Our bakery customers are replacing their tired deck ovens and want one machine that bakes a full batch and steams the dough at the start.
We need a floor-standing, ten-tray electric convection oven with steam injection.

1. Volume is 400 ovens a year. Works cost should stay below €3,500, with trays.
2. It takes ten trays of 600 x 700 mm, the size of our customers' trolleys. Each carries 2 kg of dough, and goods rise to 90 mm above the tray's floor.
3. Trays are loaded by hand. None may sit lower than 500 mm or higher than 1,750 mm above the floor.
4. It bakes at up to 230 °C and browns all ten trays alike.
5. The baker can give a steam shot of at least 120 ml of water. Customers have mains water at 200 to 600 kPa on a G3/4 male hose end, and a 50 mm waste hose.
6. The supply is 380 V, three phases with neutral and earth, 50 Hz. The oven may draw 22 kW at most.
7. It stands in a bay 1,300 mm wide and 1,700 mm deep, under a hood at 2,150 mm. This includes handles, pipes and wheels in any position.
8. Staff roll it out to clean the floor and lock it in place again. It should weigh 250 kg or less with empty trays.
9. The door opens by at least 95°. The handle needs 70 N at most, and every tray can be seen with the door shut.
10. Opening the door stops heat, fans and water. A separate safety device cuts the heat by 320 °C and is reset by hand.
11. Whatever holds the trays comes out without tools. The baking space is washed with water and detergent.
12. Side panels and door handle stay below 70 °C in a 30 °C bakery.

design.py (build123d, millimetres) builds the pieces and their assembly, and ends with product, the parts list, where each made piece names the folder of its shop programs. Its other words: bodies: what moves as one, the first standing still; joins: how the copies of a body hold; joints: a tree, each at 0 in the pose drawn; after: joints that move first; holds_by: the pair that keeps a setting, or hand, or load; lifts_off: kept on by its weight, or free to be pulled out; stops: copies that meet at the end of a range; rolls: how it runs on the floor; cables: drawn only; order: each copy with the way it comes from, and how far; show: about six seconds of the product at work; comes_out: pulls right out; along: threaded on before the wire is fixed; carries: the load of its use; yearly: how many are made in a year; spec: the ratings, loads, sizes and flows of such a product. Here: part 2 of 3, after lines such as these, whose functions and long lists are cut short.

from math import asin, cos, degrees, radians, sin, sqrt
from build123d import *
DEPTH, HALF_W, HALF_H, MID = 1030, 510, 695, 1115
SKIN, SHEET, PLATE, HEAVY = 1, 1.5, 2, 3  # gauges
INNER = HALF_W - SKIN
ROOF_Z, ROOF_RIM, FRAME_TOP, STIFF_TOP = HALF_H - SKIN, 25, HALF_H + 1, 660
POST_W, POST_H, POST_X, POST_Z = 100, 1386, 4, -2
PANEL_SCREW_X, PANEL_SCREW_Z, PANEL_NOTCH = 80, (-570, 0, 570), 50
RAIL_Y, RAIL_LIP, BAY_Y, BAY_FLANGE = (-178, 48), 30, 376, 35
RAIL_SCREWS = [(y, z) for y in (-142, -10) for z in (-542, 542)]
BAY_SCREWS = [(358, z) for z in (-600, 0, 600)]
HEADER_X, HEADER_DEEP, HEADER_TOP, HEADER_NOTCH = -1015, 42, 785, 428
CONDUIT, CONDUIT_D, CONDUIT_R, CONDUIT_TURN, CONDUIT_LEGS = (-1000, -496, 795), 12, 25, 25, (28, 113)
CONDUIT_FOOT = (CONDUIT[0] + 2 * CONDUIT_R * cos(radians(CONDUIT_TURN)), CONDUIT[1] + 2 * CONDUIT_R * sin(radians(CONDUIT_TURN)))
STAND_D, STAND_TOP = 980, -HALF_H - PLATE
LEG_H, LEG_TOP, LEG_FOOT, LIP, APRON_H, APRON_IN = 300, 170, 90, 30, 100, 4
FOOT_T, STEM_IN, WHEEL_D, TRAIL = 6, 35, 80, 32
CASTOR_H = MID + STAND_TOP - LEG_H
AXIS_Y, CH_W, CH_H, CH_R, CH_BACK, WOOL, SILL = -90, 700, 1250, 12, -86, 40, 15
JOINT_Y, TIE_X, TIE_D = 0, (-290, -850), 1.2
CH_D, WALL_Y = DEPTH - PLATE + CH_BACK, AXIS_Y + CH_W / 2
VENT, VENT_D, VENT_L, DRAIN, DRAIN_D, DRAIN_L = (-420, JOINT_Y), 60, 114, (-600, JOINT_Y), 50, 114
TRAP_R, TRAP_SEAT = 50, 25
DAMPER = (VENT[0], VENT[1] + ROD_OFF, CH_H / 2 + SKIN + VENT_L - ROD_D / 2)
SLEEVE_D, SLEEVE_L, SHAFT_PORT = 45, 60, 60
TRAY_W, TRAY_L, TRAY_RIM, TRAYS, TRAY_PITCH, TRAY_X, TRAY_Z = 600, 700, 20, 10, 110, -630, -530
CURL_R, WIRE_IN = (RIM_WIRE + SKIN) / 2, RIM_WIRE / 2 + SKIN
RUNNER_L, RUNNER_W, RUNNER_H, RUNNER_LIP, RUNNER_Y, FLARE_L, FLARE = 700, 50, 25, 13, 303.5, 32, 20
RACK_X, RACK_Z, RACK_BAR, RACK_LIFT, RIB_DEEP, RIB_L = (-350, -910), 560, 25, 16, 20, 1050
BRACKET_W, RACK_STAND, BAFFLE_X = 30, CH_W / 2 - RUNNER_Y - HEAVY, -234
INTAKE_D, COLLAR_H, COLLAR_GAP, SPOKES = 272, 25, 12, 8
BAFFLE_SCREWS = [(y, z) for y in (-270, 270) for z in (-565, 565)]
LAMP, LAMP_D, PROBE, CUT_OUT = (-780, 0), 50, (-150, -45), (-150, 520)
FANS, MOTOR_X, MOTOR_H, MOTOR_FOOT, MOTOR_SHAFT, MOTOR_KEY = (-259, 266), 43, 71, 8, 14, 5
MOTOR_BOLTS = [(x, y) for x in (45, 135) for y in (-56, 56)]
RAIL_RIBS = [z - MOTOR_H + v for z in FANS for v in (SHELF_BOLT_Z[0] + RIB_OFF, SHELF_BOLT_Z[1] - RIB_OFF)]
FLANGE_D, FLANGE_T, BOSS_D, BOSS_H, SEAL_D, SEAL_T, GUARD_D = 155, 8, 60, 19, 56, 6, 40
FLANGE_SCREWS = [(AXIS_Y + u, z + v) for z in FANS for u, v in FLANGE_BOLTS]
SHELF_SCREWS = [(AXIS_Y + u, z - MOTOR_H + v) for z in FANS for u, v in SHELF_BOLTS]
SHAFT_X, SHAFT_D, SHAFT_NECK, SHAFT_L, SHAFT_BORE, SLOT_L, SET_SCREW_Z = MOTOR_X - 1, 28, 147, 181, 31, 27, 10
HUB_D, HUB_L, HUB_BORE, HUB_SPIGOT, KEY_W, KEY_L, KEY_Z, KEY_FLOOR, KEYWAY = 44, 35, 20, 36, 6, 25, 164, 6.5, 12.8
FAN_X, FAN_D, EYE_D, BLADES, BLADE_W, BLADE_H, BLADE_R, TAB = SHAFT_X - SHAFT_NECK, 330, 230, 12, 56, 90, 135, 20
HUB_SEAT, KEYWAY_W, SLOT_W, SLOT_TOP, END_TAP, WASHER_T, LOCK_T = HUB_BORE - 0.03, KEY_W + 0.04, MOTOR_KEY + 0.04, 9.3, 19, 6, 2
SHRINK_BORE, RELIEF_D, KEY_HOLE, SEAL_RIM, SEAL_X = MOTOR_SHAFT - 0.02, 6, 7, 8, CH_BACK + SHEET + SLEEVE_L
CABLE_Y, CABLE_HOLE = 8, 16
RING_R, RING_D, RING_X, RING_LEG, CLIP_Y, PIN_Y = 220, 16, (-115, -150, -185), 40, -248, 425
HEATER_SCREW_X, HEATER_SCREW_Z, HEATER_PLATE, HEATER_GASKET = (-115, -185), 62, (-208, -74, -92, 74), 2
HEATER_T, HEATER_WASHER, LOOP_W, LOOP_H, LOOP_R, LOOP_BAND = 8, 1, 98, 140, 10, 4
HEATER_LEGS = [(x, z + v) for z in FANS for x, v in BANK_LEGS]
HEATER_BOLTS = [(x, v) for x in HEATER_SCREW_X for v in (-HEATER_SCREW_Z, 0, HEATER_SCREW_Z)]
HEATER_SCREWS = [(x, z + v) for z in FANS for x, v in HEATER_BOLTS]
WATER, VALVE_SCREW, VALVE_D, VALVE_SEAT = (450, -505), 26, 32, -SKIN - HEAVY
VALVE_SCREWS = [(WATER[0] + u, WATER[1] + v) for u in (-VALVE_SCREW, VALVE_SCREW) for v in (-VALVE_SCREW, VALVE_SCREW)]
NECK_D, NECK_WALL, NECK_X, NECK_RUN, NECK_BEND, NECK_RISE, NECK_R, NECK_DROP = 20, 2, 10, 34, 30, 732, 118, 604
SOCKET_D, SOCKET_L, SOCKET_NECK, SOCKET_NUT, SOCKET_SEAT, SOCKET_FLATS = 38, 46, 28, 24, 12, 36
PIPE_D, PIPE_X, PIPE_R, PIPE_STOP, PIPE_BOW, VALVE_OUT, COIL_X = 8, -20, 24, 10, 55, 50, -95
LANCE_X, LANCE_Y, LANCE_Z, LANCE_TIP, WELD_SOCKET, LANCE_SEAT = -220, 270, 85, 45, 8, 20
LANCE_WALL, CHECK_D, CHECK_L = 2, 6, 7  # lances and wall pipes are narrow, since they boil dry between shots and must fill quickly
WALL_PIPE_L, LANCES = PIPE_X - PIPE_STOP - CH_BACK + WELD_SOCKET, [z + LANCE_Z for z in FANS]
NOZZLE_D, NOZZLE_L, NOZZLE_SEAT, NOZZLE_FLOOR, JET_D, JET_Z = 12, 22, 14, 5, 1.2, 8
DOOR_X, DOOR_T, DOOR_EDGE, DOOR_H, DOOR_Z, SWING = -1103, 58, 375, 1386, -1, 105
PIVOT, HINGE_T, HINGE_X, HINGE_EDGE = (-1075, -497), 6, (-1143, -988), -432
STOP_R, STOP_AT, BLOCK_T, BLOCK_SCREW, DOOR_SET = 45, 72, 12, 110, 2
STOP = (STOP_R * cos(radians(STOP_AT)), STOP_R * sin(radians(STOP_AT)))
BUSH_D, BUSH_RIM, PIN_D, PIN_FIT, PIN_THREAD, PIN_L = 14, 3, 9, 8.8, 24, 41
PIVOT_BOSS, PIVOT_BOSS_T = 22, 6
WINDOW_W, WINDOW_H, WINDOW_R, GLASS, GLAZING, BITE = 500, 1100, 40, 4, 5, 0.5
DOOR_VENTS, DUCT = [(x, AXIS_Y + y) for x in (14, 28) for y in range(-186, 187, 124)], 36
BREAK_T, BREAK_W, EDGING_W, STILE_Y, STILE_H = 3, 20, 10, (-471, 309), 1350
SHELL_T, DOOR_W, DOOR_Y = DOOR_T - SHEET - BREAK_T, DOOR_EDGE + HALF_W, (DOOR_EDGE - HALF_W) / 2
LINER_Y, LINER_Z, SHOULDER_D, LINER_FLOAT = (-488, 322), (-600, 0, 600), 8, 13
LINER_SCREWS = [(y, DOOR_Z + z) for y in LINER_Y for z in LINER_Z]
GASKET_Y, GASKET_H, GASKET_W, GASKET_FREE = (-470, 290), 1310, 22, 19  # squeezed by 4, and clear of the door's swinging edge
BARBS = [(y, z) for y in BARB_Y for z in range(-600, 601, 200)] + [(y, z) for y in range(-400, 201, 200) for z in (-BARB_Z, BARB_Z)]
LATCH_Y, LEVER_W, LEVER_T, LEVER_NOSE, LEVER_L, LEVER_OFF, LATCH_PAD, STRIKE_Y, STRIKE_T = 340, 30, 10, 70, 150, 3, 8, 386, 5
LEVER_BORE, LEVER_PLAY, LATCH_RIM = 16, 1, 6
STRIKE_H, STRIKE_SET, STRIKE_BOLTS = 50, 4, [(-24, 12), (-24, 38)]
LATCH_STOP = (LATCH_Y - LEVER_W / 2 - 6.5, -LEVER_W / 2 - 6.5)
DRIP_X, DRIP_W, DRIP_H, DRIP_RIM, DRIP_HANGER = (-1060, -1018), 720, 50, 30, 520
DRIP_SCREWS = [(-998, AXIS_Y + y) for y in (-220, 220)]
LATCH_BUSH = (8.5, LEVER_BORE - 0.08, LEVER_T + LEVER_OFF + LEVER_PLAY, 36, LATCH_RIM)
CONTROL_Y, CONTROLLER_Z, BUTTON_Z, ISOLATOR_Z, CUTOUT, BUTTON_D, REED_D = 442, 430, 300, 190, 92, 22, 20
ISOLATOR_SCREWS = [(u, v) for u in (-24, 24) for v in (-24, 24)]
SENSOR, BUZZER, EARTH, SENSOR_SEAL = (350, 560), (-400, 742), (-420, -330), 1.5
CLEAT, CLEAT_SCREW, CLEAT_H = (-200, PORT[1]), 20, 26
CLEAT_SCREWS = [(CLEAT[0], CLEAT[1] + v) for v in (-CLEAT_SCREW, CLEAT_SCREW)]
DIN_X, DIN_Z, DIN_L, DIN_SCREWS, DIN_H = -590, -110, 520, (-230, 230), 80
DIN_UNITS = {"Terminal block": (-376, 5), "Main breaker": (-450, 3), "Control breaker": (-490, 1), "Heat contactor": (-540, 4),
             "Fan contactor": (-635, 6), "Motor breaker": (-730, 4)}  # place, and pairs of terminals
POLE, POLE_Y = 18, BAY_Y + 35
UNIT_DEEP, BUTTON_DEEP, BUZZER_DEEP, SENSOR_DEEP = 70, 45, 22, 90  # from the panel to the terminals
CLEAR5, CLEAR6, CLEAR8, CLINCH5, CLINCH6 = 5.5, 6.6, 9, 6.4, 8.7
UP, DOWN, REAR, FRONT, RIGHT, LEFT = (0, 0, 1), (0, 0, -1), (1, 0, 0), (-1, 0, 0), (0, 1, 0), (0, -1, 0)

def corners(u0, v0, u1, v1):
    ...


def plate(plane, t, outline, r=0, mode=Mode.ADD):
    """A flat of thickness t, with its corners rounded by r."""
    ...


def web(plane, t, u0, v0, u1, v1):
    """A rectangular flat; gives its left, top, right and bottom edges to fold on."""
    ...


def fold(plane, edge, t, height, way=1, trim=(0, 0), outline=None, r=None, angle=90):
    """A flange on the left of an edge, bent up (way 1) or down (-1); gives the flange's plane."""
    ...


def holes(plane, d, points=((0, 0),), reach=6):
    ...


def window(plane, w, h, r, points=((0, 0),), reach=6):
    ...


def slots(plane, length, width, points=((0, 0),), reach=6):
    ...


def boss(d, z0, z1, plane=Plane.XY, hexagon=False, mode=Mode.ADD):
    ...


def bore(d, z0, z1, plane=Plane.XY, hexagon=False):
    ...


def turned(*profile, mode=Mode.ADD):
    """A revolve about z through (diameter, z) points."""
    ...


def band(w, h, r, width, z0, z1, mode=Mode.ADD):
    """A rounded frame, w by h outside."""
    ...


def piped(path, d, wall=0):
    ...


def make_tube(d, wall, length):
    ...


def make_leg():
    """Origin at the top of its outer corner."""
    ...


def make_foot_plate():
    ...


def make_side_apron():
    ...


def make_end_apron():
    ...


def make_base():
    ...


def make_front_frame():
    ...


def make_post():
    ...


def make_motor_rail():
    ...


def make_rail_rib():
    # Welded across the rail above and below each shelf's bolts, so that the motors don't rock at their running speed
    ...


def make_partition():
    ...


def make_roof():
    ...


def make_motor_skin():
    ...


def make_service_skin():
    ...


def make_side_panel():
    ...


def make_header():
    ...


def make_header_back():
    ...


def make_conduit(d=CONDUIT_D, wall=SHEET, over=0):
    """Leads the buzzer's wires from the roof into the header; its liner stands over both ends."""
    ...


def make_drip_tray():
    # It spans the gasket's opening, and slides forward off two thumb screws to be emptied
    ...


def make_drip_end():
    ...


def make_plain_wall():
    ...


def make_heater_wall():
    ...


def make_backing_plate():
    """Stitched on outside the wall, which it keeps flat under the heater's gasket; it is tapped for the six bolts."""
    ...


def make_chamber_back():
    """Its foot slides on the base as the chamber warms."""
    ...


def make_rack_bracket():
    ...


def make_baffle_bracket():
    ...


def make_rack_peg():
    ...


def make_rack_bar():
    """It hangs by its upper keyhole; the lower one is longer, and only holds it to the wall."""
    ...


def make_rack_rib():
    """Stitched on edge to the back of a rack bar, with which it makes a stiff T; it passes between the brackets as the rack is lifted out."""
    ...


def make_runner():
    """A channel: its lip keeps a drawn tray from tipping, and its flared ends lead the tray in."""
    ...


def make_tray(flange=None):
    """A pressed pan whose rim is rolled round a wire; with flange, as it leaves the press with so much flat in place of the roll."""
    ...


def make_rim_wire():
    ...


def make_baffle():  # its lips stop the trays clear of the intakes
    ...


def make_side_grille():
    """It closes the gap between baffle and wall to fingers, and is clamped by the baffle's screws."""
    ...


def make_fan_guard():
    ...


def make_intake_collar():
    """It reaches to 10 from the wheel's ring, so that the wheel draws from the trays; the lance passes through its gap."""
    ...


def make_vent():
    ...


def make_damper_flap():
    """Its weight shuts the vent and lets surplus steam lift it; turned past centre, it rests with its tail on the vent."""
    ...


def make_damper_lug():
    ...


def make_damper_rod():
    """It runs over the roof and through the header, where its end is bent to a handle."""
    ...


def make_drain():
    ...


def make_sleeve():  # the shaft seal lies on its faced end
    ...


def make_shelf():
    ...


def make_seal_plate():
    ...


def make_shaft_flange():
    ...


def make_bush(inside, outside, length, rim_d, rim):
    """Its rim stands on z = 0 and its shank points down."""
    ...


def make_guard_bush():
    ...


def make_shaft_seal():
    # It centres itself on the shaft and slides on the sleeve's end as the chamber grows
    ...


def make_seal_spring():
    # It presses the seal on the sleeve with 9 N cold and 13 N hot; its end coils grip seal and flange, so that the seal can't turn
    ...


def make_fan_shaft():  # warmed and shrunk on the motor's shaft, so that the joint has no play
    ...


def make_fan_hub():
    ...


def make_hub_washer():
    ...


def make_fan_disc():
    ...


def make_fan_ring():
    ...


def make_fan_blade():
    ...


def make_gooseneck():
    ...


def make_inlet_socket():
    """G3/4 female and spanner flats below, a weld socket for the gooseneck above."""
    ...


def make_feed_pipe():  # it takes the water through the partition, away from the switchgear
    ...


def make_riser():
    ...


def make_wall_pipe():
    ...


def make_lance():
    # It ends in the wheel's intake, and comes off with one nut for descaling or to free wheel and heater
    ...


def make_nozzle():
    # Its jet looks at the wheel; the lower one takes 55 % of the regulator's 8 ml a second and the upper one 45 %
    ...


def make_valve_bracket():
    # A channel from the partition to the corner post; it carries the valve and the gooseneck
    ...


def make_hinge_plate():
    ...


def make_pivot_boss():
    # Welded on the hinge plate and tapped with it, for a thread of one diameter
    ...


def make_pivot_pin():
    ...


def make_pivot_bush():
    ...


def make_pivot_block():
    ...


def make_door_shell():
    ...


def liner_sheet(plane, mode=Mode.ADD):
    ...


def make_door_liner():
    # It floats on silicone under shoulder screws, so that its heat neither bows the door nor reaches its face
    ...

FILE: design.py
def make_stile(width, screw, magnet=None):
    """A Z that closes one side of the door to a box; its rear flange carries the liner."""
    face, b, flange = Plane.XZ, 2 * SKIN, Plane.YZ.offset(SHELL_T)
    with BuildPart() as p:
        front, _, rear, _ = web(face, SKIN, SHEET + b, -STILE_H / 2, SHELL_T - b, STILE_H / 2)
        fold(face, front, SKIN, 15)
        fold(face, rear, SKIN, width - SHEET + SKIN, -1)
        holes(flange, CLINCH5, [(screw, z) for z in LINER_Z])
        if magnet:
            holes(flange, REED_D + 8, [magnet])
    return p.part


def make_hinge_stile():
    return make_stile(STILE_Y[0] + HALF_W, STILE_Y[0] - LINER_Y[0])


def make_door_stile():
    return make_stile(DOOR_EDGE - STILE_Y[1], LINER_Y[1] - STILE_Y[1], (SENSOR[0] - STILE_Y[1], SENSOR[1] - DOOR_Z))

def make_latch_pad():
    with BuildPart() as p:
        plate(Plane.YZ, LATCH_PAD, corners(STILE_Y[1] + 0.5 - LATCH_Y, -38, DOOR_EDGE - 2 * SHEET - LATCH_Y, 22), 5)
        holes(Plane.YZ, 8, [(0, 0), (LATCH_STOP[0] - LATCH_Y, LATCH_STOP[1])], LATCH_PAD)
    return p.part


def make_latch_lever():
    with BuildPart() as p:
        with BuildSketch(Plane.YZ):
            with Locations(((LEVER_NOSE - LEVER_L - LEVER_W / 2) / 2, 0)):
                SlotOverall(LEVER_NOSE + LEVER_L + LEVER_W / 2, LEVER_W)
        extrude(amount=-LEVER_T)
        holes(Plane.YZ, LEVER_BORE, reach=LEVER_T)
        holes(Plane.YZ, 8, [(-LEVER_L, 0)], LEVER_T)
    return p.part


def make_latch_bush():
    return make_bush(*LATCH_BUSH)


def make_strike_lug():
    with BuildPart() as p:
        plate(Plane.XZ, HINGE_T, [(0, 0), (0, STRIKE_H), (-34, STRIKE_H), (-38, STRIKE_H - 4), (-38, 4), (-34, 0)])
        holes(Plane.XZ, 6, STRIKE_BOLTS)
    return p.part


def make_strike():
    # The lever's nose catches the door 10 short of shut, draws it up the ramp onto the gasket and ends on a flat
    hook, roof = DOOR_X - LEVER_OFF - LEVER_T + DEPTH, LEVER_W / 2 + 1
    with BuildPart() as p:
        plate(Plane.XZ, STRIKE_T, [(-6, 0), (-6, STRIKE_H), (hook - 14, STRIKE_H), (hook - 26, 38), (hook - 26, -38),
                                   (hook - 14, -38), (hook - 5, -18), (hook, 2), (hook, roof), (-60, roof), (-44, 0)])
        slots(Plane.XZ, CLEAR6 + 2 * STRIKE_SET, CLEAR6, STRIKE_BOLTS)  # they set the squeeze and take up wear
    return p.part


# ---- Bought parts ----

def make_screw(kind, d, length):
    head, high, key = {("button", 5): (9.5, 2.75, 3), ("button", 6): (10.5, 3.3, 4), ("truss", 6): (15, 3.4, 4),
                        ("cap", 8): (13, 8, 6), ("hex", 6): (10, 4, 0), ("hex", 8): (13, 5.3, 0)}[kind, d]
    with BuildPart() as p:
        boss(d, -length, 0)
        if kind in ("button", "truss"):
            turned((0, 0), (head, 0), (head, 0.15 * high), (0.85 * head, 0.6 * high), (0.5 * head, high), (0, high))
        else:
            boss(head, 0, high, hexagon=kind == "hex")
        if key:
            bore(key, 0.4 * high, high, hexagon=True)
    return p.part


def make_thumb_screw():  # DIN 464 M5 x 10
    with BuildPart() as p:
        turned((0, -10), (5, -10), (5, 0), (10, 0), (10, 7.5), (20, 7.5), (20, 11.5), (0, 11.5))
    return p.part


def make_liner_screw():  # its shoulder seats on the stile
    seat = SHELL_T - DOOR_T
    with BuildPart() as p:
        turned((0, seat - 6), (5, seat - 6), (5, seat), (SHOULDER_D, seat), (SHOULDER_D, 0), (18, 0), (18, 0.8), (10, 2.5), (0, 2.5))
        bore(3, -1, 2.5, hexagon=True)
    return p.part


def make_nut(d, flats, high, collar=0):
    with BuildPart() as p:
        boss(flats, 0, high, hexagon=True)
        if collar:
            boss(0.94 * flats, high, collar)
        bore(d, 0, max(high, collar))
    return p.part


def make_dome_nut():
    with BuildPart() as p:
        boss(17, 0, 24)
        fillet(p.edges().sort_by(Axis.Z)[-1], 8)
        boss(18, 0, 9.6, hexagon=True)
        bore(12, 0, 15)
    return p.part


def make_clinch_nut(d, shank, body, high):
    with BuildPart() as p:
        turned((d, -0.9), (shank, -0.9), (shank, 0), (body, 0), (body, high), (d, high))
    return p.part


def make_pin(d, z0, z1):
    with BuildPart() as p:
        boss(d, z0, z1)
    return p.part


def make_key():
    with BuildPart() as p:
        with BuildSketch(Plane.YZ.offset(KEY_FLOOR)):
            SlotOverall(KEY_L, KEY_W, 90)
        extrude(amount=KEY_W)
    return p.part


def make_motor():
    """Origin on the axis at the shaft's shoulder; the cowl lies toward +z and the feet toward -x."""
    with BuildPart() as p:
        turned((0, 0), (50, 0), (56, 8), (96, 14), (116, 26), (122, 36), (112, 36), (112, 145), (139, 145), (139, 186), (132, 196), (100, 210), (0, 210))
        with BuildSketch(Plane.XY.offset(36)):
            with PolarLocations(60, 17, -112, 224, endpoint=True):
                Rectangle(17, 3)
        extrude(amount=109)
        for a in (45, 135, 225, 315):  # tie-bolt lugs
            boss(14, 20, 44, Plane.XY.shift_origin((58 * cos(radians(a)), 58 * sin(radians(a)), 0)))
        for way in (REAR, RIGHT, LEFT):  # the cowl's screws
            boss(8, 60, 73, Plane((0, 0, 153), z_dir=way))
        boss(12, 50, 69, Plane((0, 0, 42), z_dir=RIGHT))  # earth boss
        plate(Plane.YZ.offset(50), 24, corners(-28, 48, 28, 138), 5)  # rating-plate pad
        plate(Plane.XZ.offset(50), 60, corners(-36, 50, 36, 122), 8)  # terminal box
        sole, pad = Plane.YZ.offset(-MOTOR_H), MOTOR_FOOT - MOTOR_H
        for z, y in MOTOR_BOLTS:  # a foot and its rib
            out, inward = (1 if y > 0 else -1), (1 if z < 90 else -1)
            plate(sole, MOTOR_FOOT, corners(y - 22 * out, z - 16 * inward, y + 12 * out, z + 22 * inward), 5)
            plate(Plane.XY.offset(z + 17 * inward - 3), 6, [(pad, 34 * out), (pad, 64 * out), (-32, 52 * out), (-32, 34 * out)])
        for out in (-1, 1):
            plate(Plane.XY.offset(36), 109, corners(pad - 2, 34 * out, -36, 40 * out))
        holes(sole, 7, [(y, z) for z, y in MOTOR_BOLTS], MOTOR_FOOT)
        with BuildSketch(Plane.XY.offset(210)):  # fan grille
            with Locations(*[g for g in GridLocations(8.5, 8.5, 11, 11).local_locations if 12 < g.position.length < 43]):
                Rectangle(5.5, 5.5)
        extrude(amount=-16, mode=Mode.SUBTRACT)
        bore(MOTOR_SHAFT + 0.1, 0, 120)
    return p.part


def make_motor_shaft():
    with BuildPart() as p:
        boss(MOTOR_SHAFT, -30, 120)
        with BuildSketch(Plane.YZ.offset(4)):
            with Locations((0, -15)):
                SlotOverall(22, MOTOR_KEY, 90)
        extrude(amount=MOTOR_KEY)
    return p.part


def make_castor_stem():
    with BuildPart() as p:
        turned((0, 25), (12, 25), (12, 0), (46, 0), (46, -8), (54, -10), (54, -16), (16, -16), (16, -20), (28, -20), (28, -23), (0, -23))
    return p.part

def make_castor_fork():
    axle = WHEEL_D / 2 - CASTOR_H
    with BuildPart() as p:
        with BuildSketch(Plane.XY.offset(-16)):
            Circle(25)
            Rectangle(42, 44, align=(Align.MIN, Align.CENTER))
            Circle(8.1, mode=Mode.SUBTRACT)
        extrude(amount=-3.9)
        with BuildSketch(Plane.XY.offset(-19.9)):
            Circle(25)
            Rectangle(42, 44, align=(Align.MIN, Align.CENTER))
            Circle(22, mode=Mode.SUBTRACT)
            Rectangle(42, 38, align=(Align.MIN, Align.CENTER), mode=Mode.SUBTRACT)
        extrude(amount=-72)
        plate(Plane.XZ.offset(-30), 60, [(-26, -10), (42, -10), (42, axle - 4), (TRAIL + 4, axle - 12), (TRAIL - 8, axle - 10), (-18, -52), (-26, -34)], mode=Mode.INTERSECT)
        pin = Plane((TRAIL, 0, axle), z_dir=RIGHT)
        boss(8, -30, 26, pin)
        for a, b in ((-27, -22), (22, 27)):
            boss(13, a, b, pin, hexagon=True)
        for a, b in ((-19, -13.2), (13.2, 19)):
            boss(16, a, b, pin)
        for a, b in ((-15, -13.2), (13.2, 15)):  # thread guards
            boss(50, a, b, pin)
    return p.part


def make_castor_wheel():
    with BuildPart() as p:
        turned((8.2, -13), (52, -13), (54, -9), (60, -9), (62, -17), (73, -17), (78, -13), (WHEEL_D, -7),
               (WHEEL_D, 7), (78, 13), (73, 17), (62, 17), (60, 9), (54, 9), (52, 13), (8.2, 13))
    return p.part


def make_castor_pedal():
    with BuildPart() as p:
        plate(Plane.XZ.offset(-19), 38, [(26, -22), (46, -22), (62, -31), (82, -26), (83, -29), (62, -40), (44, -34), (26, -34)])
    return p.part

def make_heater():
    # Three rings brazed into a wall plate, with a clip on the far side
    turn = 30
    y = sqrt((RING_R + turn) ** 2 - (RING_LEG + turn) ** 2)
    u, v = (k * RING_R / (RING_R + turn) for k in (y, RING_LEG + turn))
    with BuildLine(Plane.YZ) as path:
        Line((PIN_Y - 20, RING_LEG), (y, RING_LEG))
        TangentArc((y, RING_LEG), (u, v), tangent=(-1, 0))
        ThreePointArc((u, v), (-RING_R, 0), (u, -v))
        RadiusArc((u, -v), (y, -RING_LEG), turn)
        Line((y, -RING_LEG), (PIN_Y - 20, -RING_LEG))
    with BuildPart() as ring:
        piped(path.wire(), RING_D)
        for z in (-RING_LEG, RING_LEG):
            boss(5, PIN_Y - 20, PIN_Y, Plane((0, 0, z), z_dir=RIGHT))
    with BuildPart() as p:
        with Locations(*[(x, 0, 0) for x in RING_X]):
            add(ring.part)
        wall = Plane.XZ.offset(HEATER_GASKET - CH_W / 2)
        plate(wall, HEATER_T, corners(*HEATER_PLATE), 6)
        holes(wall, CLEAR6, HEATER_BOLTS, HEATER_T)
        plate(Plane.XY.offset(-10), 20, [(RING_X[2] - 12, -RING_R - 5), (CH_BACK, -RING_R - 5), (CH_BACK, CLIP_Y - 10), (CH_BACK - 2, CLIP_Y - 10), (CH_BACK - 2, -RING_R - 10), (RING_X[2] - 12, -RING_R - 10)])
        holes(Plane.YZ.offset(CH_BACK), CLEAR6, [(CLIP_Y, 0)])
    return p.part


def make_heater_gasket():
    # One narrow loop round all legs and bolts, drawn as the six bolts squeeze it: from 3 to 2, with 4.5 kN (5.5 Nm) each
    with BuildPart() as p:
        band(LOOP_H, LOOP_W, LOOP_R, LOOP_BAND, 0, HEATER_GASKET)
    return p.part


def make_trap():
    # Its nut grips the drain, its bend holds 50 of water, and its outlet takes the installer's waste hose
    with BuildLine(Plane.XZ) as path:
        Line((0, -5), (0, -TRAP_R))
        ThreePointArc((0, -TRAP_R), (TRAP_R, -2 * TRAP_R), (2 * TRAP_R, -TRAP_R))
        TangentArc((2 * TRAP_R, -TRAP_R), (3 * TRAP_R, 0), tangent=(0, 1))
        Line((3 * TRAP_R, 0), (4 * TRAP_R, 0))
    with BuildPart() as p:
        boss(DRAIN_D + 4, -5, TRAP_SEAT)
        boss(DRAIN_D + 12, 10, TRAP_SEAT, hexagon=True)
        bore(DRAIN_D - 4 * SHEET, -5, 0)
        bore(DRAIN_D, 0, TRAP_SEAT)
        piped(path.wire(), DRAIN_D, SHEET)
    return p.part


def wrap_outline(out):
    return RectangleRounded(CH_W + 2 * out, CH_H + 2 * out, CH_R + out, mode=Mode.PRIVATE)


def make_blanket(side):
    # One half of the wrap; the halves meet at the vent and the drain
    joint, wall = JOINT_Y - AXIS_Y, Plane.XZ.offset(-side * CH_W / 2)
    with BuildPart() as p:
        with BuildSketch(Plane.YZ.offset(CH_BACK)):
            add(wrap_outline(SKIN + WOOL))
            add(wrap_outline(SKIN), mode=Mode.SUBTRACT)
            split(bisect_by=Plane.YZ.offset(joint), keep=Keep.TOP if side > 0 else Keep.BOTTOM)
        extrude(amount=10 - CH_D, dir=REAR)
        if side > 0:
            for d, points in ((RING_D + 2, HEATER_LEGS + HEATER_SCREWS), (28, [PROBE, CUT_OUT]), (LAMP_D + 6, [LAMP])):
                holes(wall, d, points, WOOL + 2)
            x0, z0, x1, z1 = HEATER_PLATE  # the backing plates press into it
            window(wall, x1 - x0 + 4, z1 - z0 + 4, 8, [(RING_X[1], z) for z in FANS], SKIN + HEATER_T)
        for d, (x, _), z in ((VENT_D, VENT, CH_H / 2), (DRAIN_D, DRAIN, -CH_H / 2)):
            holes(Plane.XY.offset(z), d + 2, [(x, joint)], WOOL + 2)
    return p.part


def make_tie_wire():
    with BuildSketch(Plane.YZ) as loop:
        add(wrap_outline(SKIN + WOOL + TIE_D / 2))
    with BuildPart() as p:
        piped(loop.sketch.wire(), TIE_D)
    return p.part


def make_back_blanket():
    with BuildPart() as p:
        plate(Plane.YZ, WOOL, corners(-CH_W / 2 - WOOL, -CH_H / 2 - WOOL, CH_W / 2 + WOOL, CH_H / 2 + WOOL), 50)
        holes(Plane.YZ, SLEEVE_D + 1, [(0, z) for z in FANS], WOOL)
        holes(Plane.YZ, PIPE_D + 2, [(LANCE_Y, z) for z in LANCES], WOOL)
        holes(Plane.YZ, 14, [(CLIP_Y, z) for z in FANS], 18)
    return p.part


def make_door_blanket():
    # It fills the door round the window, but for a duct above and below, in which room air rises past the panes
    top, face = DOOR_H / 2 - SHEET - BLOCK_T, Plane.YZ.offset(SHEET + SKIN)
    with BuildPart() as p:
        plate(face, DOOR_T - 2 * SHEET - SKIN, corners(STILE_Y[0] + 2 * SKIN, -top, STILE_Y[1] - 2 * SKIN, top))
        window(face, WINDOW_W + 20, WINDOW_H + 20, WINDOW_R + 10, [(AXIS_Y, 0)], DOOR_T)
        window(Plane.YZ, WINDOW_W + 20, 2 * DOOR_H, 1, [(AXIS_Y, 0)], DUCT)
    return p.part


def make_liner_edging():
    with BuildPart() as p:
        band(DOOR_W, DOOR_H, EDGING_W + 1, EDGING_W, -BREAK_T - BITE, 2 * SHEET)
        chamfer(p.edges().group_by(Axis.Z)[-1], 1)
        liner_sheet(Plane.XY, Mode.SUBTRACT)
    return p.part


def make_liner_pad():  # the thermal break to a stile, squeezed by BITE
    with BuildPart() as p:
        plate(Plane.YZ, BREAK_T + BITE, corners(-BREAK_W / 2, -STILE_H / 2, BREAK_W / 2, STILE_H / 2))
        holes(Plane.YZ, SHOULDER_D, [(0, z) for z in LINER_Z])
    return p.part


def make_gasket():
    # A frame with barbed pegs; local x is up and z points at the door. It is hollow, but is drawn solid
    w, y = GASKET_Y[1] - GASKET_Y[0], sum(GASKET_Y) / 2
    with BuildPart() as peg:
        turned((0, 0), (5, 0), (5, -PLATE), (6.2, -PLATE), (3, -PLATE - 5), (0, -PLATE - 5))
    with BuildPart() as p:
        band(GASKET_H, w, 30, GASKET_W, 0, GASKET_FREE)
        chamfer(p.edges().group_by(Axis.Z)[-1], 4)
        with Locations(*[(z, u - y) for u, z in BARBS]):
            add(peg.part)
    return p.part


def make_glazing_seal():
    # An H section: the sheet sits in its outer groove and the pane in its inner one, and each lip is squeezed by BITE
    with BuildPart() as p:
        band(WINDOW_H + 10, WINDOW_W + 10, WINDOW_R + 5, 10 + GLAZING + 2, -5, 5)
        band(WINDOW_H + 20, WINDOW_W + 20, WINDOW_R + 10, 10, BITE - SHEET / 2, SHEET / 2 - BITE, Mode.SUBTRACT)
        add(make_pane(GLASS - 2 * BITE), mode=Mode.SUBTRACT)
    return p.part


def make_pane(t=GLASS):
    with BuildPart() as p:
        with BuildSketch():
            RectangleRounded(WINDOW_H - 2 * GLAZING, WINDOW_W - 2 * GLAZING, WINDOW_R - GLAZING)
        extrude(amount=t / 2, both=True)
    return p.part


def make_grip():
    with BuildPart() as p:
        turned((0, -LEVER_T), (8, -LEVER_T), (8, 0), (20, 0), (20, 12), (28, 45), (28, 72), (20, 80), (0, 80))
    return p.part


def make_grommet(hole, grip, cable):
    with BuildPart() as p:
        turned((cable, 1), (hole + 3, 1), (hole + 3, 0), (hole, 0), (hole, -grip), (hole + 1.2, -grip), (hole - 2, -grip - 3), (cable, -grip - 3))
    return p.part


def make_valve():
    # An angle valve; origin on the sealing face of its G1/2 inlet, which comes through the skin
    seat, outlet = Plane.XY.offset(VALVE_SEAT), Plane((0, 0, PIPE_X), z_dir=RIGHT)
    with BuildPart() as p:
        plate(seat, -6, corners(-VALVE_SCREW - 7, -VALVE_SCREW - 7, VALVE_SCREW + 7, VALVE_SCREW + 7), 5)
        boss(VALVE_D, -40, 0)
        boss(VALVE_D + 4, COIL_X, -40)
        boss(14, 0, VALVE_OUT, outlet)
        boss(17, VALVE_OUT, VALVE_OUT + 12, outlet, hexagon=True)
        holes(seat, 5, [(y - WATER[0], z - WATER[1]) for y, z in VALVE_SCREWS], 7)
        bore(20.96, -14, 0)
        bore(8, PIPE_X - 4, 0)
        bore(6, 0, VALVE_OUT, outlet)
        bore(PIPE_D, VALVE_OUT, VALVE_OUT + 12, outlet)
    return p.part


def make_union():
    with BuildPart() as p:
        boss(20.96, -12, 2)
        boss(27, 2, 9, hexagon=True)
        boss(27, 9, 19)
        boss(32, 19, 34, hexagon=True)
        bore(14, -12, NECK_X)
        bore(NECK_D, NECK_X, 34)
    return p.part


def make_fitting(*ways):
    # A compression fitting for the 8 mm pipes
    with BuildPart() as p:
        Box(14, 14, 14)
        ports = [Plane((0, 0, 0), z_dir=way) for way in ways]
        for port in ports:
            boss(12, 0, 14, port)
            boss(14, 14, 24, port, hexagon=True)
        for port in ports:
            bore(6, -3, PIPE_STOP, port)
            bore(PIPE_D, PIPE_STOP, 24, port)
    return p.part


def make_check_valve():
    # One sits in the tee and one in the elbow, on the cool side of the blanket, and the wall pipe's end keeps it in.
    # They open at 0.15 bar, three times the riser's head, so that the riser stays full between shots
    return make_tube(CHECK_D, 1, CHECK_L)


def make_lance_union():
    # Its weld socket takes the wall pipe and stands on the chamber's back; its nut holds the lance
    with BuildPart() as p:
        boss(18, 0, 14)
        boss(12, 14, 24)
        boss(14, 24, 34, hexagon=True)
        bore(PIPE_D, 0, WELD_SOCKET)
        bore(6, 0, LANCE_SEAT)
        bore(PIPE_D, LANCE_SEAT, 34)
    return p.part


def make_panel_unit(d, panel, deep, *front):
    # A round unit that snaps into a panel; front: (diameter, height) steps of what shows
    with BuildPart() as p:
        turned((0, 0), (d, 0), (d, -panel), (d + 1.3, -panel), (d, -panel - 5), (d, -deep), (0, -deep))
        for size, high in front:
            boss(size, 0, high)
    return p.part


def make_isolator():
    # Its body stands behind the panel, on four screws at 48 x 48
    back = Plane.XY.offset(-PLATE)
    with BuildPart() as p:
        plate(back, PLATE - UNIT_DEEP, corners(-30, -30, 30, 30), 3)
        holes(back, 5, ISOLATOR_SCREWS, 12)
        plate(back, 20, corners(-3, -3, 3, 3))
    return p.part


def make_switch_handle():
    with BuildPart() as p:
        plate(Plane.XY, 4, corners(-32, -32, 32, 32), 4)
        boss(40, 0, 12)
        plate(Plane.XY, 28, corners(-24, -5, 24, 5), 3)
        holes(Plane.XY, CLEAR5, ISOLATOR_SCREWS)
        plate(Plane.XY, 20, corners(-3.1, -3.1, 3.1, 3.1), mode=Mode.SUBTRACT)
    return p.part


def make_cleat():  # its two halves grip the installer's supply cable
    with BuildPart() as p:
        plate(Plane.XY, CLEAT_H, corners(-CLEAT_SCREW - 8, -10, CLEAT_SCREW + 8, 10), 4)
        holes(Plane.XY, CLEAR5, [(-CLEAT_SCREW, 0), (CLEAT_SCREW, 0)], CLEAT_H)
        holes(Plane.XZ, 19, [(0, CLEAT_H / 2)], 10)
    return p.part


def make_controller():
    # A 1/4 DIN case: 96 x 96 in a 92 x 92 cut-out
    half = CUTOUT / 2 - 0.3
    with BuildPart() as p:
        plate(Plane.XY, 8, corners(-48, -48, 48, 48), 3)
        plate(Plane.XY, -UNIT_DEEP, corners(-half, -half, half, half), 2)
        plate(Plane.XZ.offset(-15), 30, [(-half - 0.8, -PLATE), (half + 0.8, -PLATE), (half, -8), (-half, -8)])
        window(Plane.XY.offset(8), 34, 76, 2, [(20, 0)], 0.6)
        holes(Plane.XY.offset(8), 12, [(-22, y) for y in (-30, -10, 10, 30)], 0.6)
    return p.part


def make_stem_sensor(head):
    # A stem with an M10 thread on the chamber wall, and its head outside the blanket
    with BuildPart() as p:
        turned((0, -60), (6, -60), (6, -9), (10, -9), (10, 0), (18, 0), (18, 50), (head, 50), (head, SENSOR_DEEP), (0, SENSOR_DEEP))
    return p.part


def make_din_rail():
    # EN 60715 top hat, 35 x 7.5
    half = [(13.5, 0), (13.5, 6.5), (17.5, 6.5), (17.5, 7.5), (12.5, 7.5), (12.5, 1)]
    with BuildPart() as p:
        plate(Plane.XZ.offset(-DIN_L / 2), DIN_L, half + [(-u, v) for u, v in reversed(half)])
        holes(Plane.XY, CLEAR5, [(0, x) for x in DIN_SCREWS])
    return p.part


def make_din_unit(name, deep):
    half = [(17.5, 7.5), (17.5, 6.5), (17, 6.5), (18.5, 4), (DIN_H / 2, 4), (DIN_H / 2, 50), (22.5, 50), (22.5, deep)]
    width = DIN_UNITS[name][1] * POLE
    with BuildPart() as p:
        plate(Plane.XZ.offset(-width / 2), width, half + [(-u, v) for u, v in reversed(half)])
    return p.part


# ---- Places ----

def point(x, y, z):
    return (x, y, MID + z)


def at(x, y, z, way=UP):
    """Puts a piece's z along way; its x then points up, or to the rear if way is upright."""
    return Location(Plane(point(x, y, z), REAR if way[2] else UP, way))


SIDES = (-1, 1)
LEGS = [at(x, y, STAND_TOP) * Rot(Z=a) for x, y, a in ((0, -HALF_W, 90), (0, HALF_W, 180), (-STAND_D, -HALF_W, 0), (-STAND_D, HALF_W, 270))]
STEMS = [(leg * Pos(STEM_IN, STEM_IN, -LEG_H)).position for leg in LEGS]
CASTORS = [Location(stem) * Rot(Z=a) for stem, a in zip(STEMS, (0, 0, 180, 180))]
WHEELS = [castor * Pos(TRAIL, 0, WHEEL_D / 2 - CASTOR_H) * Rot(X=90) for castor in CASTORS]
POSTS = [at(x, side * INNER, POST_Z) * Rot(X=90 + 90 * side) * Rot(Y=a) for side in SIDES for x, a in ((-POST_X, 0), (POST_X - DEPTH, 180))]
SHAFTS = [at(SHAFT_X, AXIS_Y, z, FRONT) for z in FANS]
HUBS = [at(FAN_X, AXIS_Y, z, FRONT) for z in FANS]
RACK_POINTS = [(x, side, z) for side in SIDES for x in RACK_X for z in (-RACK_Z, RACK_Z)]
LEVELS = [TRAY_Z + k * TRAY_PITCH for k in range(TRAYS)]
DOOR_ENDS = [(DOOR_Z - DOOR_H / 2, DOWN), (DOOR_Z + DOOR_H / 2, UP)]
HINGE_FACES = [(STAND_TOP - HINGE_T, DOWN), (FRAME_TOP + HINGE_T, UP)]
PANES = [at(x, AXIS_Y, DOOR_Z, FRONT) for x in (DOOR_X + SHEET / 2, DOOR_X + DOOR_T - SHEET / 2)]
LEVER_X, PIN_Z = DOOR_X - LEVER_OFF, (STAND_TOP - 0.1 - PIN_THREAD, FRAME_TOP + 0.1 + PIN_THREAD)
COLLAR_TURN = degrees(asin(2 * LANCE_Z / INTAKE_D)) - 90 + COLLAR_GAP / 2
LINER_X, STRIKE_FACE, HEATER_FACE = DOOR_X + DOOR_T - SHEET, STRIKE_Y + STRIKE_T, WALL_Y - HEATER_GASKET - HEATER_T
NECK_END = (NECK_X + NECK_RUN + NECK_BEND + 2 * NECK_R, WATER[0], WATER[1] + NECK_BEND + NECK_RISE - NECK_DROP)

if __name__ == "__main__":
    leg, foot_plate, side_apron, end_apron, post, side_panel = make_leg(), make_foot_plate(), make_side_apron(), make_end_apron(), make_post(), make_side_panel()
    stem, fork, wheel, pedal = make_castor_stem(), make_castor_fork(), make_castor_wheel(), make_castor_pedal()
    sleeve, rack_bracket, baffle_bracket, rack_bar, runner, tray = make_sleeve(), make_rack_bracket(), make_baffle_bracket(), make_rack_bar(), make_runner(), make_tray()
    shelf, seal, seal_plate, flange, guard = make_shelf(), make_shaft_seal(), make_seal_plate(), make_shaft_flange(), make_guard_bush()
    motor, motor_shaft, shaft, key, heater = make_motor(), make_motor_shaft(), make_fan_shaft(), make_key(), make_heater()
    hub, disc, blade, ring, lance = make_fan_hub(), make_fan_disc(), make_fan_blade(), make_fan_ring(), make_lance()
    hinge_plate, pin, bush, block, glazing, pane = make_hinge_plate(), make_pivot_pin(), make_pivot_bush(), make_pivot_block(), make_glazing_seal(), make_pane()
    m5x8, m5x10, m5x16, m5x35 = (make_screw("button", 5, length) for length in (8, 10, 16, 35))
    m6x12, m6x25, skin_screw = make_screw("button", 6, 12), make_screw("button", 6, 25), make_screw("truss", 6, 10)
    bolt12, bolt20, hub_bolt, stop_screw = make_screw("hex", 6, 12), make_screw("hex", 6, 20), make_screw("hex", 8, 20), make_screw("cap", 8, 12)
    lock6, lock12, thin10 = make_nut(6, 10, 5.2, 7), make_nut(12, 18, 10.8, 14.4), make_nut(10, 16, 5)

    clinch5, clinch6, grommet = make_clinch_nut(5, CLINCH5, 8.7, 2), make_clinch_nut(6, CLINCH6, 11, 4), make_grommet(CABLE_HOLE, SKIN + HEAVY, 8)
    tie_wire, set_screw, hub_washer, earth_nut = make_tie_wire(), make_pin(6, -6, 0), make_hub_washer(), make_nut(6, 10, 5.2)
    spring, heater_gasket, nozzle, lock_washer = make_seal_spring(), make_heater_gasket(), make_nozzle(), make_tube(13.5, 2.4, LOCK_T)
    lance_union, motor_breaker, pivot_boss = make_lance_union(), make_din_unit("Motor breaker", 76), make_pivot_boss()

    peg, fan_guard, collar, wall_pipe, drip_end, rim_wire = make_rack_peg(), make_fan_guard(), make_intake_collar(), make_wall_pipe(), make_drip_end(), make_rim_wire()
    thumb_screw, liner_screw, liner_pad, washer6, sensor_washer = make_thumb_screw(), make_liner_screw(), make_liner_pad(), make_tube(12, 2.8, 1.6), make_tube(18, 3.9, SENSOR_SEAL)
    rack_rib, backing_plate, sealing_washer, check_valve = make_rack_rib(), make_backing_plate(), make_tube(10, 1.9, HEATER_WASHER), make_check_valve()
    rail_rib, side_grille = make_rail_rib(), make_side_grille()
    assembly = Compound(children=[
        at(0, 0, STAND_TOP) * make_base(),  # Base-1
        *[place * leg for place in LEGS],  # Leg
        *[place * Pos(Z=-LEG_H) * foot_plate for place in LEGS],  # Foot plate
        *[at(-STAND_D / 2, s * (HALF_W - APRON_IN), STAND_TOP) * Rot(Z=90 + 90 * s) * side_apron for s in SIDES],  # Side apron
        *[at(x, 0, STAND_TOP) * Rot(Z=a) * end_apron for x, a in ((-APRON_IN, 90), (APRON_IN - STAND_D, -90))],  # End apron
        *[place * stem for place in CASTORS],  # Castor stem
        *[place * fork for place in CASTORS],  # Castor fork
        *[place * pedal for place in CASTORS],  # Castor pedal
        *[place * wheel for place in WHEELS],  # Castor wheel
        *[place * Pos(Z=FOOT_T) * lock12 for place in CASTORS],  # Castor nut
        at(-DEPTH, 0, 0) * make_front_frame(),  # Front frame-1
        *[place * post for place in POSTS],  # Post
        at(-SKIN, 0, 0) * make_motor_rail(),  # Motor rail-1
        *[at(-SKIN, 0, z) * rail_rib for z in RAIL_RIBS],  # Rail rib
        *[place * Pos(POST_X - PANEL_SCREW_X, PLATE, z) * Rot(X=-90) * clinch5 for place in POSTS for z in PANEL_SCREW_Z],  # Post nut
        *[at(-SKIN - HEAVY, y, z, FRONT) * clinch6 for y, z in RAIL_SCREWS + FLANGE_SCREWS + SHELF_SCREWS],  # Rail nut
        *[at(x, y, -HALF_H) * clinch5 for x, y in DRIP_SCREWS],  # Base nut
        at(0, BAY_Y, 0) * make_partition(),  # Partition-1
        at(0, 0, ROOF_Z) * make_roof(),  # Roof-1
        at(0, 0, 0) * make_motor_skin(),  # Motor skin-1
        at(0, 0, 0) * make_service_skin(),  # Service skin-1
        *[at(-DEPTH / 2, s * HALF_W, 0) * Rot(Z=90 + 90 * s) * side_panel for s in SIDES],  # Side panel
        *[at(x, s * HALF_W, POST_Z + z, (0, s, 0)) * m5x8 for s in SIDES for x in (-PANEL_SCREW_X, PANEL_SCREW_X - DEPTH) for z in PANEL_SCREW_Z],  # Panel screw
        *[at(0, y, z, REAR) * skin_screw for y, z in RAIL_SCREWS + BAY_SCREWS],  # Skin screw
        *[at(0, y, z, REAR) * m5x10 for y, z in VALVE_SCREWS],  # Valve screw
        *[at(-2 * SKIN, y, z, FRONT) * clinch6 for y, z in BAY_SCREWS],  # Skin nut
        *[at(DIN_X + x, BAY_Y - SKIN, DIN_Z, LEFT) * clinch5 for x in DIN_SCREWS],  # Partition nut
        *[at(x, BAY_Y - SKIN, z, LEFT) * clinch5 for x, z in CLEAT_SCREWS],  # Partition nut
        at(HEADER_X, 0, FRAME_TOP) * make_header(),  # Header-1
        at(HEADER_X + HEADER_DEEP - 2 * SKIN, 0, FRAME_TOP) * make_header_back(),  # Header back-1
        at(*CONDUIT_FOOT, ROOF_Z) * make_grommet(CABLE_HOLE, SKIN, CONDUIT_D),  # Roof grommet-1
        at(*CONDUIT) * Rot(Z=CONDUIT_TURN) * make_conduit(),  # Conduit-1
        at(*CONDUIT) * Rot(Z=CONDUIT_TURN) * make_conduit(CONDUIT_D - 2 * SHEET, 0.5, 2),  # Conduit liner-1
        at(0, AXIS_Y, STAND_TOP - DRIP_H) * make_drip_tray(),  # Drip tray-1
        *[at(0, AXIS_Y + y, STAND_TOP - DRIP_H) * drip_end for y in (-DRIP_W / 2, DRIP_W / 2 + SKIN)],  # Drip end
        *[at(x, y, STAND_TOP - SKIN, DOWN) * thumb_screw for x, y in DRIP_SCREWS],  # Drip screw
        at(0, AXIS_Y, 0) * make_plain_wall(),  # Plain wall-1
        at(0, AXIS_Y, 0) * make_heater_wall(),  # Heater wall-1
        at(CH_BACK, AXIS_Y, 0) * make_chamber_back(),  # Chamber back-1
        *[at(CH_BACK + SHEET, AXIS_Y, z, REAR) * sleeve for z in FANS],  # Sleeve
        at(*VENT, CH_H / 2 + SKIN) * make_vent(),  # Vent-1
        at(*DRAIN, -CH_H / 2 - SKIN, DOWN) * make_drain(),  # Drain-1
        at(*DRAIN, -CH_H / 2 - SKIN - DRAIN_L) * make_trap(),  # Trap-1
        at(*DAMPER) * make_damper_lug(),  # Damper lug-1
        at(*DAMPER) * make_damper_rod(),  # Damper rod-1
        at(*DAMPER) * make_damper_flap(),  # Damper flap-1
        at(0, AXIS_Y, 0) * make_blanket(-1),  # Plain blanket-1
        at(0, AXIS_Y, 0) * make_blanket(1),  # Heater blanket-1
        *[at(x, AXIS_Y, 0) * tie_wire for x in TIE_X],  # Tie wire
        at(CH_BACK + SHEET, AXIS_Y, 0) * make_back_blanket(),  # Back blanket-1
        *[at(x, AXIS_Y + s * CH_W / 2, z, (0, -s, 0)) * rack_bracket for x, s, z in RACK_POINTS],  # Rack bracket
        *[at(x, AXIS_Y + s * (RUNNER_Y + HEAVY / 2), 0) * rack_bar for s in SIDES for x in RACK_X],  # Rack bar
        *[at(x, AXIS_Y + s * (RUNNER_Y + HEAVY + RIB_DEEP / 2), 0) * rack_rib for s in SIDES for x in RACK_X],  # Rack rib
        *[at(TRAY_X, AXIS_Y + s * RUNNER_Y, z) * Rot(Z=90 - 90 * s) * runner for s in SIDES for z in LEVELS],  # Runner
        *[at(x, AXIS_Y + s * (RUNNER_Y + HEAVY), z, (0, -s, 0)) * peg for x, s, z in RACK_POINTS],  # Rack peg
        *[at(TRAY_X, AXIS_Y, z) * tray for z in LEVELS],  # Tray
        *[at(TRAY_X, AXIS_Y, z + TRAY_RIM - WIRE_IN) * rim_wire for z in LEVELS],  # Rim wire
        *[at(CH_BACK, AXIS_Y + y, z, FRONT) * baffle_bracket for y, z in BAFFLE_SCREWS],  # Baffle bracket
        *[at(BAFFLE_X + SKIN + PLATE, AXIS_Y + y, z, REAR) * clinch5 for y, z in BAFFLE_SCREWS],  # Bracket nut
        *[at(BAFFLE_X, AXIS_Y, 0) * Rot(X=90 - 90 * s) * side_grille for s in SIDES],  # Side grille
        at(BAFFLE_X, AXIS_Y, 0) * make_baffle(),  # Baffle-1
        *[at(BAFFLE_X - SKIN, AXIS_Y, z, FRONT) * fan_guard for z in FANS],  # Fan guard
        *[at(BAFFLE_X, AXIS_Y, z, REAR) * Rot(Z=COLLAR_TURN) * collar for z in FANS],  # Intake collar
        *[at(BAFFLE_X - SKIN, AXIS_Y + y, z, FRONT) * thumb_screw for y, z in BAFFLE_SCREWS],  # Baffle screw
        *[at(0, AXIS_Y, z) * heater for z in FANS],  # Heater
        *[at(RING_X[1], WALL_Y, z, LEFT) * heater_gasket for z in FANS],  # Heater gasket
        *[at(0, WALL_Y + SKIN, z) * backing_plate for z in FANS],  # Backing plate
        *[at(CH_BACK + SHEET, AXIS_Y + CLIP_Y, z, REAR) * clinch6 for z in FANS],  # Heater nut
        *[at(x, HEATER_FACE, z, LEFT) * sealing_washer for x, z in HEATER_SCREWS],  # Sealing washer
        *[at(x, HEATER_FACE - HEATER_WASHER, z, LEFT) * bolt20 for x, z in HEATER_SCREWS],  # Heater bolt
        *[at(CH_BACK - PLATE, AXIS_Y + CLIP_Y, z, FRONT) * bolt20 for z in FANS],  # Heater bolt
        *[at(SEAL_X + SEAL_RIM, AXIS_Y, z, FRONT) * seal for z in FANS],  # Shaft seal
        *[at(SEAL_X + SEAL_RIM, AXIS_Y, z, REAR) * spring for z in FANS],  # Seal spring
        *[at(0, AXIS_Y, z, REAR) * seal_plate for z in FANS],  # Seal plate
        *[at(SEAL_T, AXIS_Y, z, REAR) * flange for z in FANS],  # Shaft flange
        *[at(SEAL_T + BOSS_H, AXIS_Y, z, REAR) * guard for z in FANS],  # Guard bush
        *[at(SEAL_T + FLANGE_T, y, z, REAR) * m6x25 for y, z in FLANGE_SCREWS],  # Flange screw
        *[at(0, AXIS_Y, z - MOTOR_H) * shelf for z in FANS],  # Shelf
        *[at(HEAVY, y, z, REAR) * bolt12 for y, z in SHELF_SCREWS],  # Shelf bolt
        *[at(MOTOR_X, AXIS_Y, z, REAR) * motor for z in FANS],  # Motor
        *[at(MOTOR_X, AXIS_Y, z, REAR) * motor_shaft for z in FANS],  # Motor shaft
        *[at(MOTOR_X + x, AXIS_Y + y, z - MOTOR_H + MOTOR_FOOT) * bolt20 for z in FANS for x, y in MOTOR_BOLTS],  # Motor bolt
        *[at(MOTOR_X + x, AXIS_Y + y, z - MOTOR_H - HEAVY, DOWN) * lock6 for z in FANS for x, y in MOTOR_BOLTS],  # Motor nut
        *[at(0, CABLE_Y, z, REAR) * grommet for z in FANS],  # Motor grommet
        *[place * shaft for place in SHAFTS],  # Fan shaft
        *[place * Pos(0, MOTOR_SHAFT / 2 + 6, SET_SCREW_Z) * Rot(X=-90) * set_screw for place in SHAFTS],  # Set screw
        *[place * Pos(Z=KEY_Z) * key for place in SHAFTS],  # Key
        *[place * hub for place in HUBS],  # Fan hub
        *[place * disc for place in HUBS],  # Fan disc
        *[place * Pos(Z=PLATE) * turn * blade for place in HUBS for turn in PolarLocations(BLADE_R, BLADES)],  # Fan blade
        *[place * Pos(Z=PLATE + BLADE_H) * ring for place in HUBS],  # Fan ring
        *[place * Pos(Z=HUB_L) * hub_washer for place in HUBS],  # Hub washer
        *[place * Pos(Z=HUB_L + WASHER_T) * lock_washer for place in HUBS],  # Lock washer
        *[place * Pos(Z=HUB_L + WASHER_T + LOCK_T) * hub_bolt for place in HUBS],  # Hub bolt
        at(-SKIN, 0, 0) * make_valve_bracket(),  # Valve bracket-1
        at(0, *WATER, REAR) * make_valve(),  # Water valve-1
        at(0, *WATER, REAR) * make_tube(VALVE_D, 5.5, 2),  # Union washer-1
        at(0, *WATER, REAR) * make_union(),  # Union-1
        at(-12, *WATER, REAR) * make_tube(14, 4, 18),  # Flow regulator-1
        at(NECK_X, *WATER) * make_gooseneck(),  # Gooseneck-1
        at(*NECK_END) * Pos(Z=SOCKET_SEAT - SOCKET_L) * make_inlet_socket(),  # Inlet socket-1
        at(PIPE_X, BAY_Y, WATER[1], RIGHT) * make_grommet(CABLE_HOLE, SKIN, PIPE_D),  # Pipe grommet-1
        at(PIPE_X, AXIS_Y + LANCE_Y - PIPE_BOW, WATER[1]) * make_feed_pipe(),  # Feed pipe-1
        at(PIPE_X, AXIS_Y + LANCE_Y, LANCES[0]) * make_fitting(LEFT, RIGHT, FRONT),  # Tee-1
        at(PIPE_X, AXIS_Y + LANCE_Y + PIPE_STOP + PIPE_BOW, LANCES[0]) * Rot(Z=180) * make_riser(),  # Riser-1
        at(PIPE_X, AXIS_Y + LANCE_Y, LANCES[1]) * make_fitting(RIGHT, FRONT),  # Elbow-1
        *[at(PIPE_X - PIPE_STOP, AXIS_Y + LANCE_Y, z, REAR) * check_valve for z in LANCES],  # Check valve
        *[at(PIPE_X - PIPE_STOP, AXIS_Y + LANCE_Y, z, FRONT) * wall_pipe for z in LANCES],  # Wall pipe
        *[at(0, AXIS_Y, z) * lance for z in LANCES],  # Lance
        *[at(LANCE_X, AXIS_Y + LANCE_TIP - NOZZLE_SEAT, z, RIGHT) * nozzle for z in LANCES],  # Nozzle
        *[at(CH_BACK, AXIS_Y + LANCE_Y, z, FRONT) * lance_union for z in LANCES],  # Lance union
        at(-DEPTH, sum(GASKET_Y) / 2, 0, FRONT) * make_gasket(),  # Door gasket-1
        *[at(*PIVOT, z) * hinge_plate for z in (STAND_TOP - HINGE_T, FRAME_TOP)],  # Hinge plate
        *[at(*PIVOT, z, way) * pivot_boss for z, way in HINGE_FACES],  # Pivot boss
        *[at(*PIVOT, z, way) * pin for z, way in zip(PIN_Z, (UP, DOWN))],  # Pivot pin
        at(*PIVOT, STAND_TOP - HINGE_T - PIVOT_BOSS_T, DOWN) * make_nut(12, 18, 10.8),  # Pivot nut-1

        at(*PIVOT, FRAME_TOP + HINGE_T + PIVOT_BOSS_T) * make_dome_nut(),  # Dome nut-1
        at(DOOR_X, 0, DOOR_Z) * make_door_shell(),  # Door shell-1
        at(LINER_X, 0, DOOR_Z) * make_door_liner(),  # Door liner-1
        at(LINER_X, DOOR_Y, DOOR_Z, REAR) * Rot(Z=90) * make_liner_edging(),  # Liner edging-1
        *[at(DOOR_X + SHELL_T, y, DOOR_Z) * liner_pad for y in LINER_Y],  # Liner pad

        *[at(DOOR_X + DOOR_T, y, z, REAR) * liner_screw for y, z in LINER_SCREWS],  # Liner screw
        *[at(DOOR_X + SHELL_T - SKIN, y, z, FRONT) * clinch5 for y, z in LINER_SCREWS],  # Stile nut
        at(DOOR_X, 0, DOOR_Z) * make_door_blanket(),  # Door blanket-1
        at(DOOR_X, STILE_Y[0], DOOR_Z) * Rot(X=180) * make_hinge_stile(),  # Hinge stile-1
        at(DOOR_X, STILE_Y[1], DOOR_Z) * make_door_stile(),  # Door stile-1
        at(DOOR_X + DOOR_T, *SENSOR, REAR) * make_panel_unit(REED_D, SHEET, 30, (24, 2)),  # Door magnet-1
        *[at(*PIVOT, z) * block for z in (DOOR_ENDS[0][0] + SHEET, DOOR_ENDS[1][0] - SHEET - BLOCK_T)],  # Pivot block
        *[at(*PIVOT, z, way) * bush for z, way in DOOR_ENDS],  # Pivot bush
        *[at(PIVOT[0], PIVOT[1] + BLOCK_SCREW, z, way) * m6x12 for z, way in DOOR_ENDS],  # Block screw
        *[at(PIVOT[0] + STOP[0], PIVOT[1] + STOP[1], z, way) * stop_screw for z, way in DOOR_ENDS],  # Stop screw
        at(DOOR_X, LATCH_STOP[0], DOOR_Z + LATCH_STOP[1], FRONT) * stop_screw,  # Stop screw-3
        *[place * glazing for place in PANES],  # Glazing seal
        *[place * pane for place in PANES],  # Pane
        at(DOOR_X + SHEET, LATCH_Y, DOOR_Z) * make_latch_pad(),  # Latch pad-1
        at(DOOR_X, LATCH_Y, DOOR_Z, FRONT) * make_tube(30, 6.5, LEVER_OFF),  # Latch washer-1
        at(LEVER_X, LATCH_Y, DOOR_Z) * make_latch_lever(),  # Latch lever-1
        at(LEVER_X - LEVER_T, LATCH_Y, DOOR_Z, FRONT) * make_tube(30, 6.5, LEVER_PLAY),  # Wave washer-1
        at(LEVER_X - LEVER_T - LEVER_PLAY, LATCH_Y, DOOR_Z, FRONT) * make_latch_bush(),  # Latch bush-1
        at(LEVER_X - LEVER_T - LEVER_PLAY - LATCH_RIM, LATCH_Y, DOOR_Z, FRONT) * make_screw("cap", 8, 30),  # Latch screw-1
        at(LEVER_X - LEVER_T, LATCH_Y - LEVER_L, DOOR_Z, FRONT) * make_grip(),  # Grip-1
        at(-DEPTH, STRIKE_Y, DOOR_Z) * make_strike_lug(),  # Strike lug-1
        at(-DEPTH, STRIKE_FACE, DOOR_Z) * make_strike(),  # Strike-1
        *[at(x - DEPTH, STRIKE_FACE, DOOR_Z + z, RIGHT) * washer6 for x, z in STRIKE_BOLTS],  # Strike washer
        *[at(x - DEPTH, STRIKE_FACE + 1.6, DOOR_Z + z, RIGHT) * bolt12 for x, z in STRIKE_BOLTS],  # Strike bolt
